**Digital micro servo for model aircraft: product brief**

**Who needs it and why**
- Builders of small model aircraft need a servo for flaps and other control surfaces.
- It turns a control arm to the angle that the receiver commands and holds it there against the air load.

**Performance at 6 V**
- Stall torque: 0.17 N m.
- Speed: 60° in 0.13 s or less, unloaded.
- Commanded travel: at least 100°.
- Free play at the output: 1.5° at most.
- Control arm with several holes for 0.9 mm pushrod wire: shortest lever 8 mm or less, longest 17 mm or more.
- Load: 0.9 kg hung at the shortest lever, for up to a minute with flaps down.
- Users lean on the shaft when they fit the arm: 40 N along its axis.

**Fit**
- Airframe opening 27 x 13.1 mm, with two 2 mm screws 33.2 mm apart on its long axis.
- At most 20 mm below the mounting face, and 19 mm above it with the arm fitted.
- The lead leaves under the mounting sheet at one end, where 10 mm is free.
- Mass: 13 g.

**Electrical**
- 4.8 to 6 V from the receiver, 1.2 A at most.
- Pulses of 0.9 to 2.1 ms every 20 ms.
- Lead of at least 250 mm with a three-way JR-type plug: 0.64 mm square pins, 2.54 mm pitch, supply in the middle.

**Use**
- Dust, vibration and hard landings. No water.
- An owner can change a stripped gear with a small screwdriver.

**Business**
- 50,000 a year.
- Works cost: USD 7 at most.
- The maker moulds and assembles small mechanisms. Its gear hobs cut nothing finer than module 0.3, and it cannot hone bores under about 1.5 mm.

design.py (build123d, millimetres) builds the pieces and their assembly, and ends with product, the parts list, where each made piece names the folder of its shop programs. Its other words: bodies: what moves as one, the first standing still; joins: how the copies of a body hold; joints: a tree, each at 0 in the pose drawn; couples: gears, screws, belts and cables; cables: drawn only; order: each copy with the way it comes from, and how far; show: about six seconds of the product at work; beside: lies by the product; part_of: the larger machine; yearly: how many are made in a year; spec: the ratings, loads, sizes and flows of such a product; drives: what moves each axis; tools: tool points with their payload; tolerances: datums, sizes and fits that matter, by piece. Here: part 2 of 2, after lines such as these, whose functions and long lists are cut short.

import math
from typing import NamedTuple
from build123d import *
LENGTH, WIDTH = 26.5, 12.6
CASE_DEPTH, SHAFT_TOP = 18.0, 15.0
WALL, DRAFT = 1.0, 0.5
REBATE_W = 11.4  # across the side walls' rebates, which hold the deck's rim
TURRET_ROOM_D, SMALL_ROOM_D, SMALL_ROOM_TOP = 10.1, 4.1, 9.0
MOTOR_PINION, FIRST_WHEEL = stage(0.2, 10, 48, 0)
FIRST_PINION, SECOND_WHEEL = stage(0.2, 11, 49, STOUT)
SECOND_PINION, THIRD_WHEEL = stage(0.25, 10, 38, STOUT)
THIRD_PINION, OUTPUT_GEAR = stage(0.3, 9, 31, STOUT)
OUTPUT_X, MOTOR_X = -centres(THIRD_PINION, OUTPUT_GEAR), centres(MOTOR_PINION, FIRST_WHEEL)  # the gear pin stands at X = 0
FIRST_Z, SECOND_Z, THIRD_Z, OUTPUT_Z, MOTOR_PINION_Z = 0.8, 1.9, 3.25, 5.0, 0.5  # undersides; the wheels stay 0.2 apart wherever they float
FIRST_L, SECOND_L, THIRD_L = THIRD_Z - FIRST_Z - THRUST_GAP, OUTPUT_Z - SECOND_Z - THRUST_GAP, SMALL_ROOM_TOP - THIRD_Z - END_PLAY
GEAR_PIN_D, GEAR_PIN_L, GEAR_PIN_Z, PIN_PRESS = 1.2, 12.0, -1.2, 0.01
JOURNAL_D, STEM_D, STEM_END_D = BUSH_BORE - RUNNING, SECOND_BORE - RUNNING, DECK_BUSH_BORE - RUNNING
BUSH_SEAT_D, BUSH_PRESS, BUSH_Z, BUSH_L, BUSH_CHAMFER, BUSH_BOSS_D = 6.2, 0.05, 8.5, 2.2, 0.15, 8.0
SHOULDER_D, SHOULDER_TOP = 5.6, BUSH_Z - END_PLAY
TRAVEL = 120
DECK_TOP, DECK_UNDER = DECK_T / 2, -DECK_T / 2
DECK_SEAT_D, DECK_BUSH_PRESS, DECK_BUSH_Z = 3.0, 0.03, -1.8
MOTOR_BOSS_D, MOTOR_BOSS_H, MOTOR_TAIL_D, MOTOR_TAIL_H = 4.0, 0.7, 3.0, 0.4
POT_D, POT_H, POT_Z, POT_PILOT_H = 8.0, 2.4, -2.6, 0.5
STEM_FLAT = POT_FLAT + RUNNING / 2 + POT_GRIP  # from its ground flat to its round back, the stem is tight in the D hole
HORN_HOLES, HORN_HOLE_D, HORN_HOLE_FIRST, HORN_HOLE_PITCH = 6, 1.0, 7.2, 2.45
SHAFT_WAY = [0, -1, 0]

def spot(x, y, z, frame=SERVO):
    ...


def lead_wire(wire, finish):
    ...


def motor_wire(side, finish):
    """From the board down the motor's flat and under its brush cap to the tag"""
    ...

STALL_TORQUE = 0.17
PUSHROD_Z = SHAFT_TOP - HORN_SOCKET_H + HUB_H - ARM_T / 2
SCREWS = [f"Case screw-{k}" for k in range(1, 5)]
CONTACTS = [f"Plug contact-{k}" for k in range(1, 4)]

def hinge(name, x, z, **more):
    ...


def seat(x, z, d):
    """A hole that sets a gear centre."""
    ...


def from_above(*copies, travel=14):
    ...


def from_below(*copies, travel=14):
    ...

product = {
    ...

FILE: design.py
    "joints": [
        hinge("output", OUTPUT_X, BUSH_Z + BUSH_L / 2, range=[-TRAVEL / 2, TRAVEL / 2]),  # the controller's range; the stop meets its lugs 30 degrees beyond each end
        hinge("third gear", 0, THIRD_Z + THIRD_L / 2),
        hinge("second gear", OUTPUT_X, SECOND_Z + SECOND_L / 2),
        hinge("first gear", 0, FIRST_Z + FIRST_L / 2),
        hinge("rotor", MOTOR_X, DECK_UNDER),
    ],
    "couples": [
        {"follows": "third gear", "drive": "output", "ratio": -OUTPUT_GEAR.teeth / THIRD_PINION.teeth, "between": ["Third gear-1", "Output gear-1"]},
        {"follows": "second gear", "drive": "third gear", "ratio": -THIRD_WHEEL.teeth / SECOND_PINION.teeth, "between": ["Second gear-1", "Third gear-1"]},
        {"follows": "first gear", "drive": "second gear", "ratio": -SECOND_WHEEL.teeth / FIRST_PINION.teeth, "between": ["First gear-1", "Second gear-1"]},
        {"follows": "rotor", "drive": "first gear", "ratio": -FIRST_WHEEL.teeth / MOTOR_PINION.teeth, "between": ["Motor pinion-1", "First gear-1"]},
    ],
    # At 6 V the motor gets 5.5 V past lead and bridge and stalls with 1.0 mN m; each gear stage passes 91 % of it, the output's bushes 92 %: 0.177 N m. Unloaded it runs 25000 rpm in the train
    "drives": [{"joint": "output", "by": ["Motor-1", "Motor rotor-1"], "rated": 0.056, "peak": STALL_TORQUE, "speed": 535, "brake": False}],
    "tools": [{"on": "Output gear-1", "at": spot(OUTPUT_X - HORN_HOLE_FIRST, 0, PUSHROD_Z), "payload_kg": 0.9}],
    # Rails: 4.8 to 6 V, 1 A at stall, from the receiver on the red and brown wires to J1; 3.3 V, 10 mA, from the regulator U2.
    # Motor: H-bridge Q1 to Q4 (1.4 A), by the two motor wires from the pads M1. Potentiometer: its legs stand in the board, the wiper on an analogue input of U1.
    # Command: pulses of 0.9 to 2.1 ms on the orange wire to a timer input of U1. There is no brake, fan or stop button.
    # U1 is programmed through three pads; its program, which also trims neutral, is not part of this design
    "cables": [lead_wire(-1, "#6b3a36 plastic"), lead_wire(0, "#e31f26 plastic"), lead_wire(1, "#fb6420 plastic"), motor_wire(0, "black plastic"), motor_wire(1, "red plastic")],
    # The lead comes with its plug and its moulded-on strain relief. It and the motor's wires are soldered to the board on the bench, and the tested works go down into the case with the relief on the deck's tongue.
    # The gears are greased before the cover goes on. Soldering and greasing have no step
    "order": [
        {"put": ["Case-1"]},
        from_above("Motor pad-1", travel=20),
        {"group": "motor", "steps": [{"put": ["Motor-1", "Motor rotor-1"]}, from_above("Motor pinion-1", travel=4)]},
        {"group": "works", "steps": [{"put": ["Deck-1"]}, from_above("Deck bush-1"), from_above("Gear pin-1"), from_below("Potentiometer-1", "Potentiometer shaft-1"), from_below("@motor"),
                                     from_below("Control board-1"), from_below("Strain relief-1")]},
        from_above("@works", travel=22),
        from_above("First gear-1"), from_above("Second gear-1"), from_above("Third gear-1"), from_above("Output gear-1", travel=18),
        {"group": "top", "steps": [{"put": ["Cover-1"]}, from_below("Output bush-1")]}, from_above("@top", travel=18),
        from_above(*SCREWS),
        from_above("Label-1", travel=8),
        {"put": ["Plug housing-1", *CONTACTS], "from": [0, 0, 1], "travel": 10},
        {"put": ["Horn-1", "Horn screw-1"], "from": [0, 0, 1], "travel": 10},
    ],
    "show": [
        {"move": {"output": TRAVEL / 2}, "seconds": 1.2}, {"move": {"output": -TRAVEL / 2}, "seconds": 2.0}, {"move": {"output": 0}, "seconds": 1.0},
        {"move": {"output": TRAVEL / 4}, "seconds": 0.6}, {"move": {"output": TRAVEL / 2}, "seconds": 0.6}, {"move": {"output": 0}, "seconds": 0.8},
    ],
    "tolerances": {  # the centres are measured from the gear pin
        "Deck": {"datums": [[MOTOR_X, MOTOR_BOSS_D, DECK_TOP], [0, 0, 0], [OUTPUT_X, 0, POT_Z / 2]],
                 "features": [seat(0, 0, GEAR_PIN_D - PIN_PRESS), seat(OUTPUT_X, DECK_UNDER, DECK_SEAT_D), seat(MOTOR_X, 0, MOTOR_BOSS_D)]},
        "Cover": {"datums": [[0, (WIDTH + REBATE_W) / 4, 0], [0, 0, SMALL_ROOM_TOP + WALL], [OUTPUT_X, 0, BUSH_Z + BUSH_L / 2]],
                  "features": [seat(0, SMALL_ROOM_TOP + WALL, GEAR_PIN_D), seat(OUTPUT_X, BUSH_Z + BUSH_L / 2, BUSH_SEAT_D)]},
        "Output gear": {"datums": [[(SHOULDER_D + JOURNAL_D) / 4, 0, SHOULDER_TOP - OUTPUT_Z], [JOURNAL_D / 2, 0, BUSH_Z + BUSH_L / 2 - OUTPUT_Z]],
                        "features": [{"at": [STEM_FLAT, 0, POT_Z - POT_H / 2 - OUTPUT_Z], "place": 0.005}]},  # the flat that turns the potentiometer
    },
    "beside": ["Horn-1", "Horn screw-1"],
    "part_of": "model aircraft",
    "spec": {"grams": 13, "volts": 6, "loads": [
        {"joint": "output", "newton_metres": STALL_TORQUE},
        {"on": "Output gear-1", "newtons": 40, "way": [-v for v in SHAFT_WAY], "at": spot(OUTPUT_X, 0, SHAFT_TOP)},  # pushing the horn on, or leaning on its screw
    ]},
}
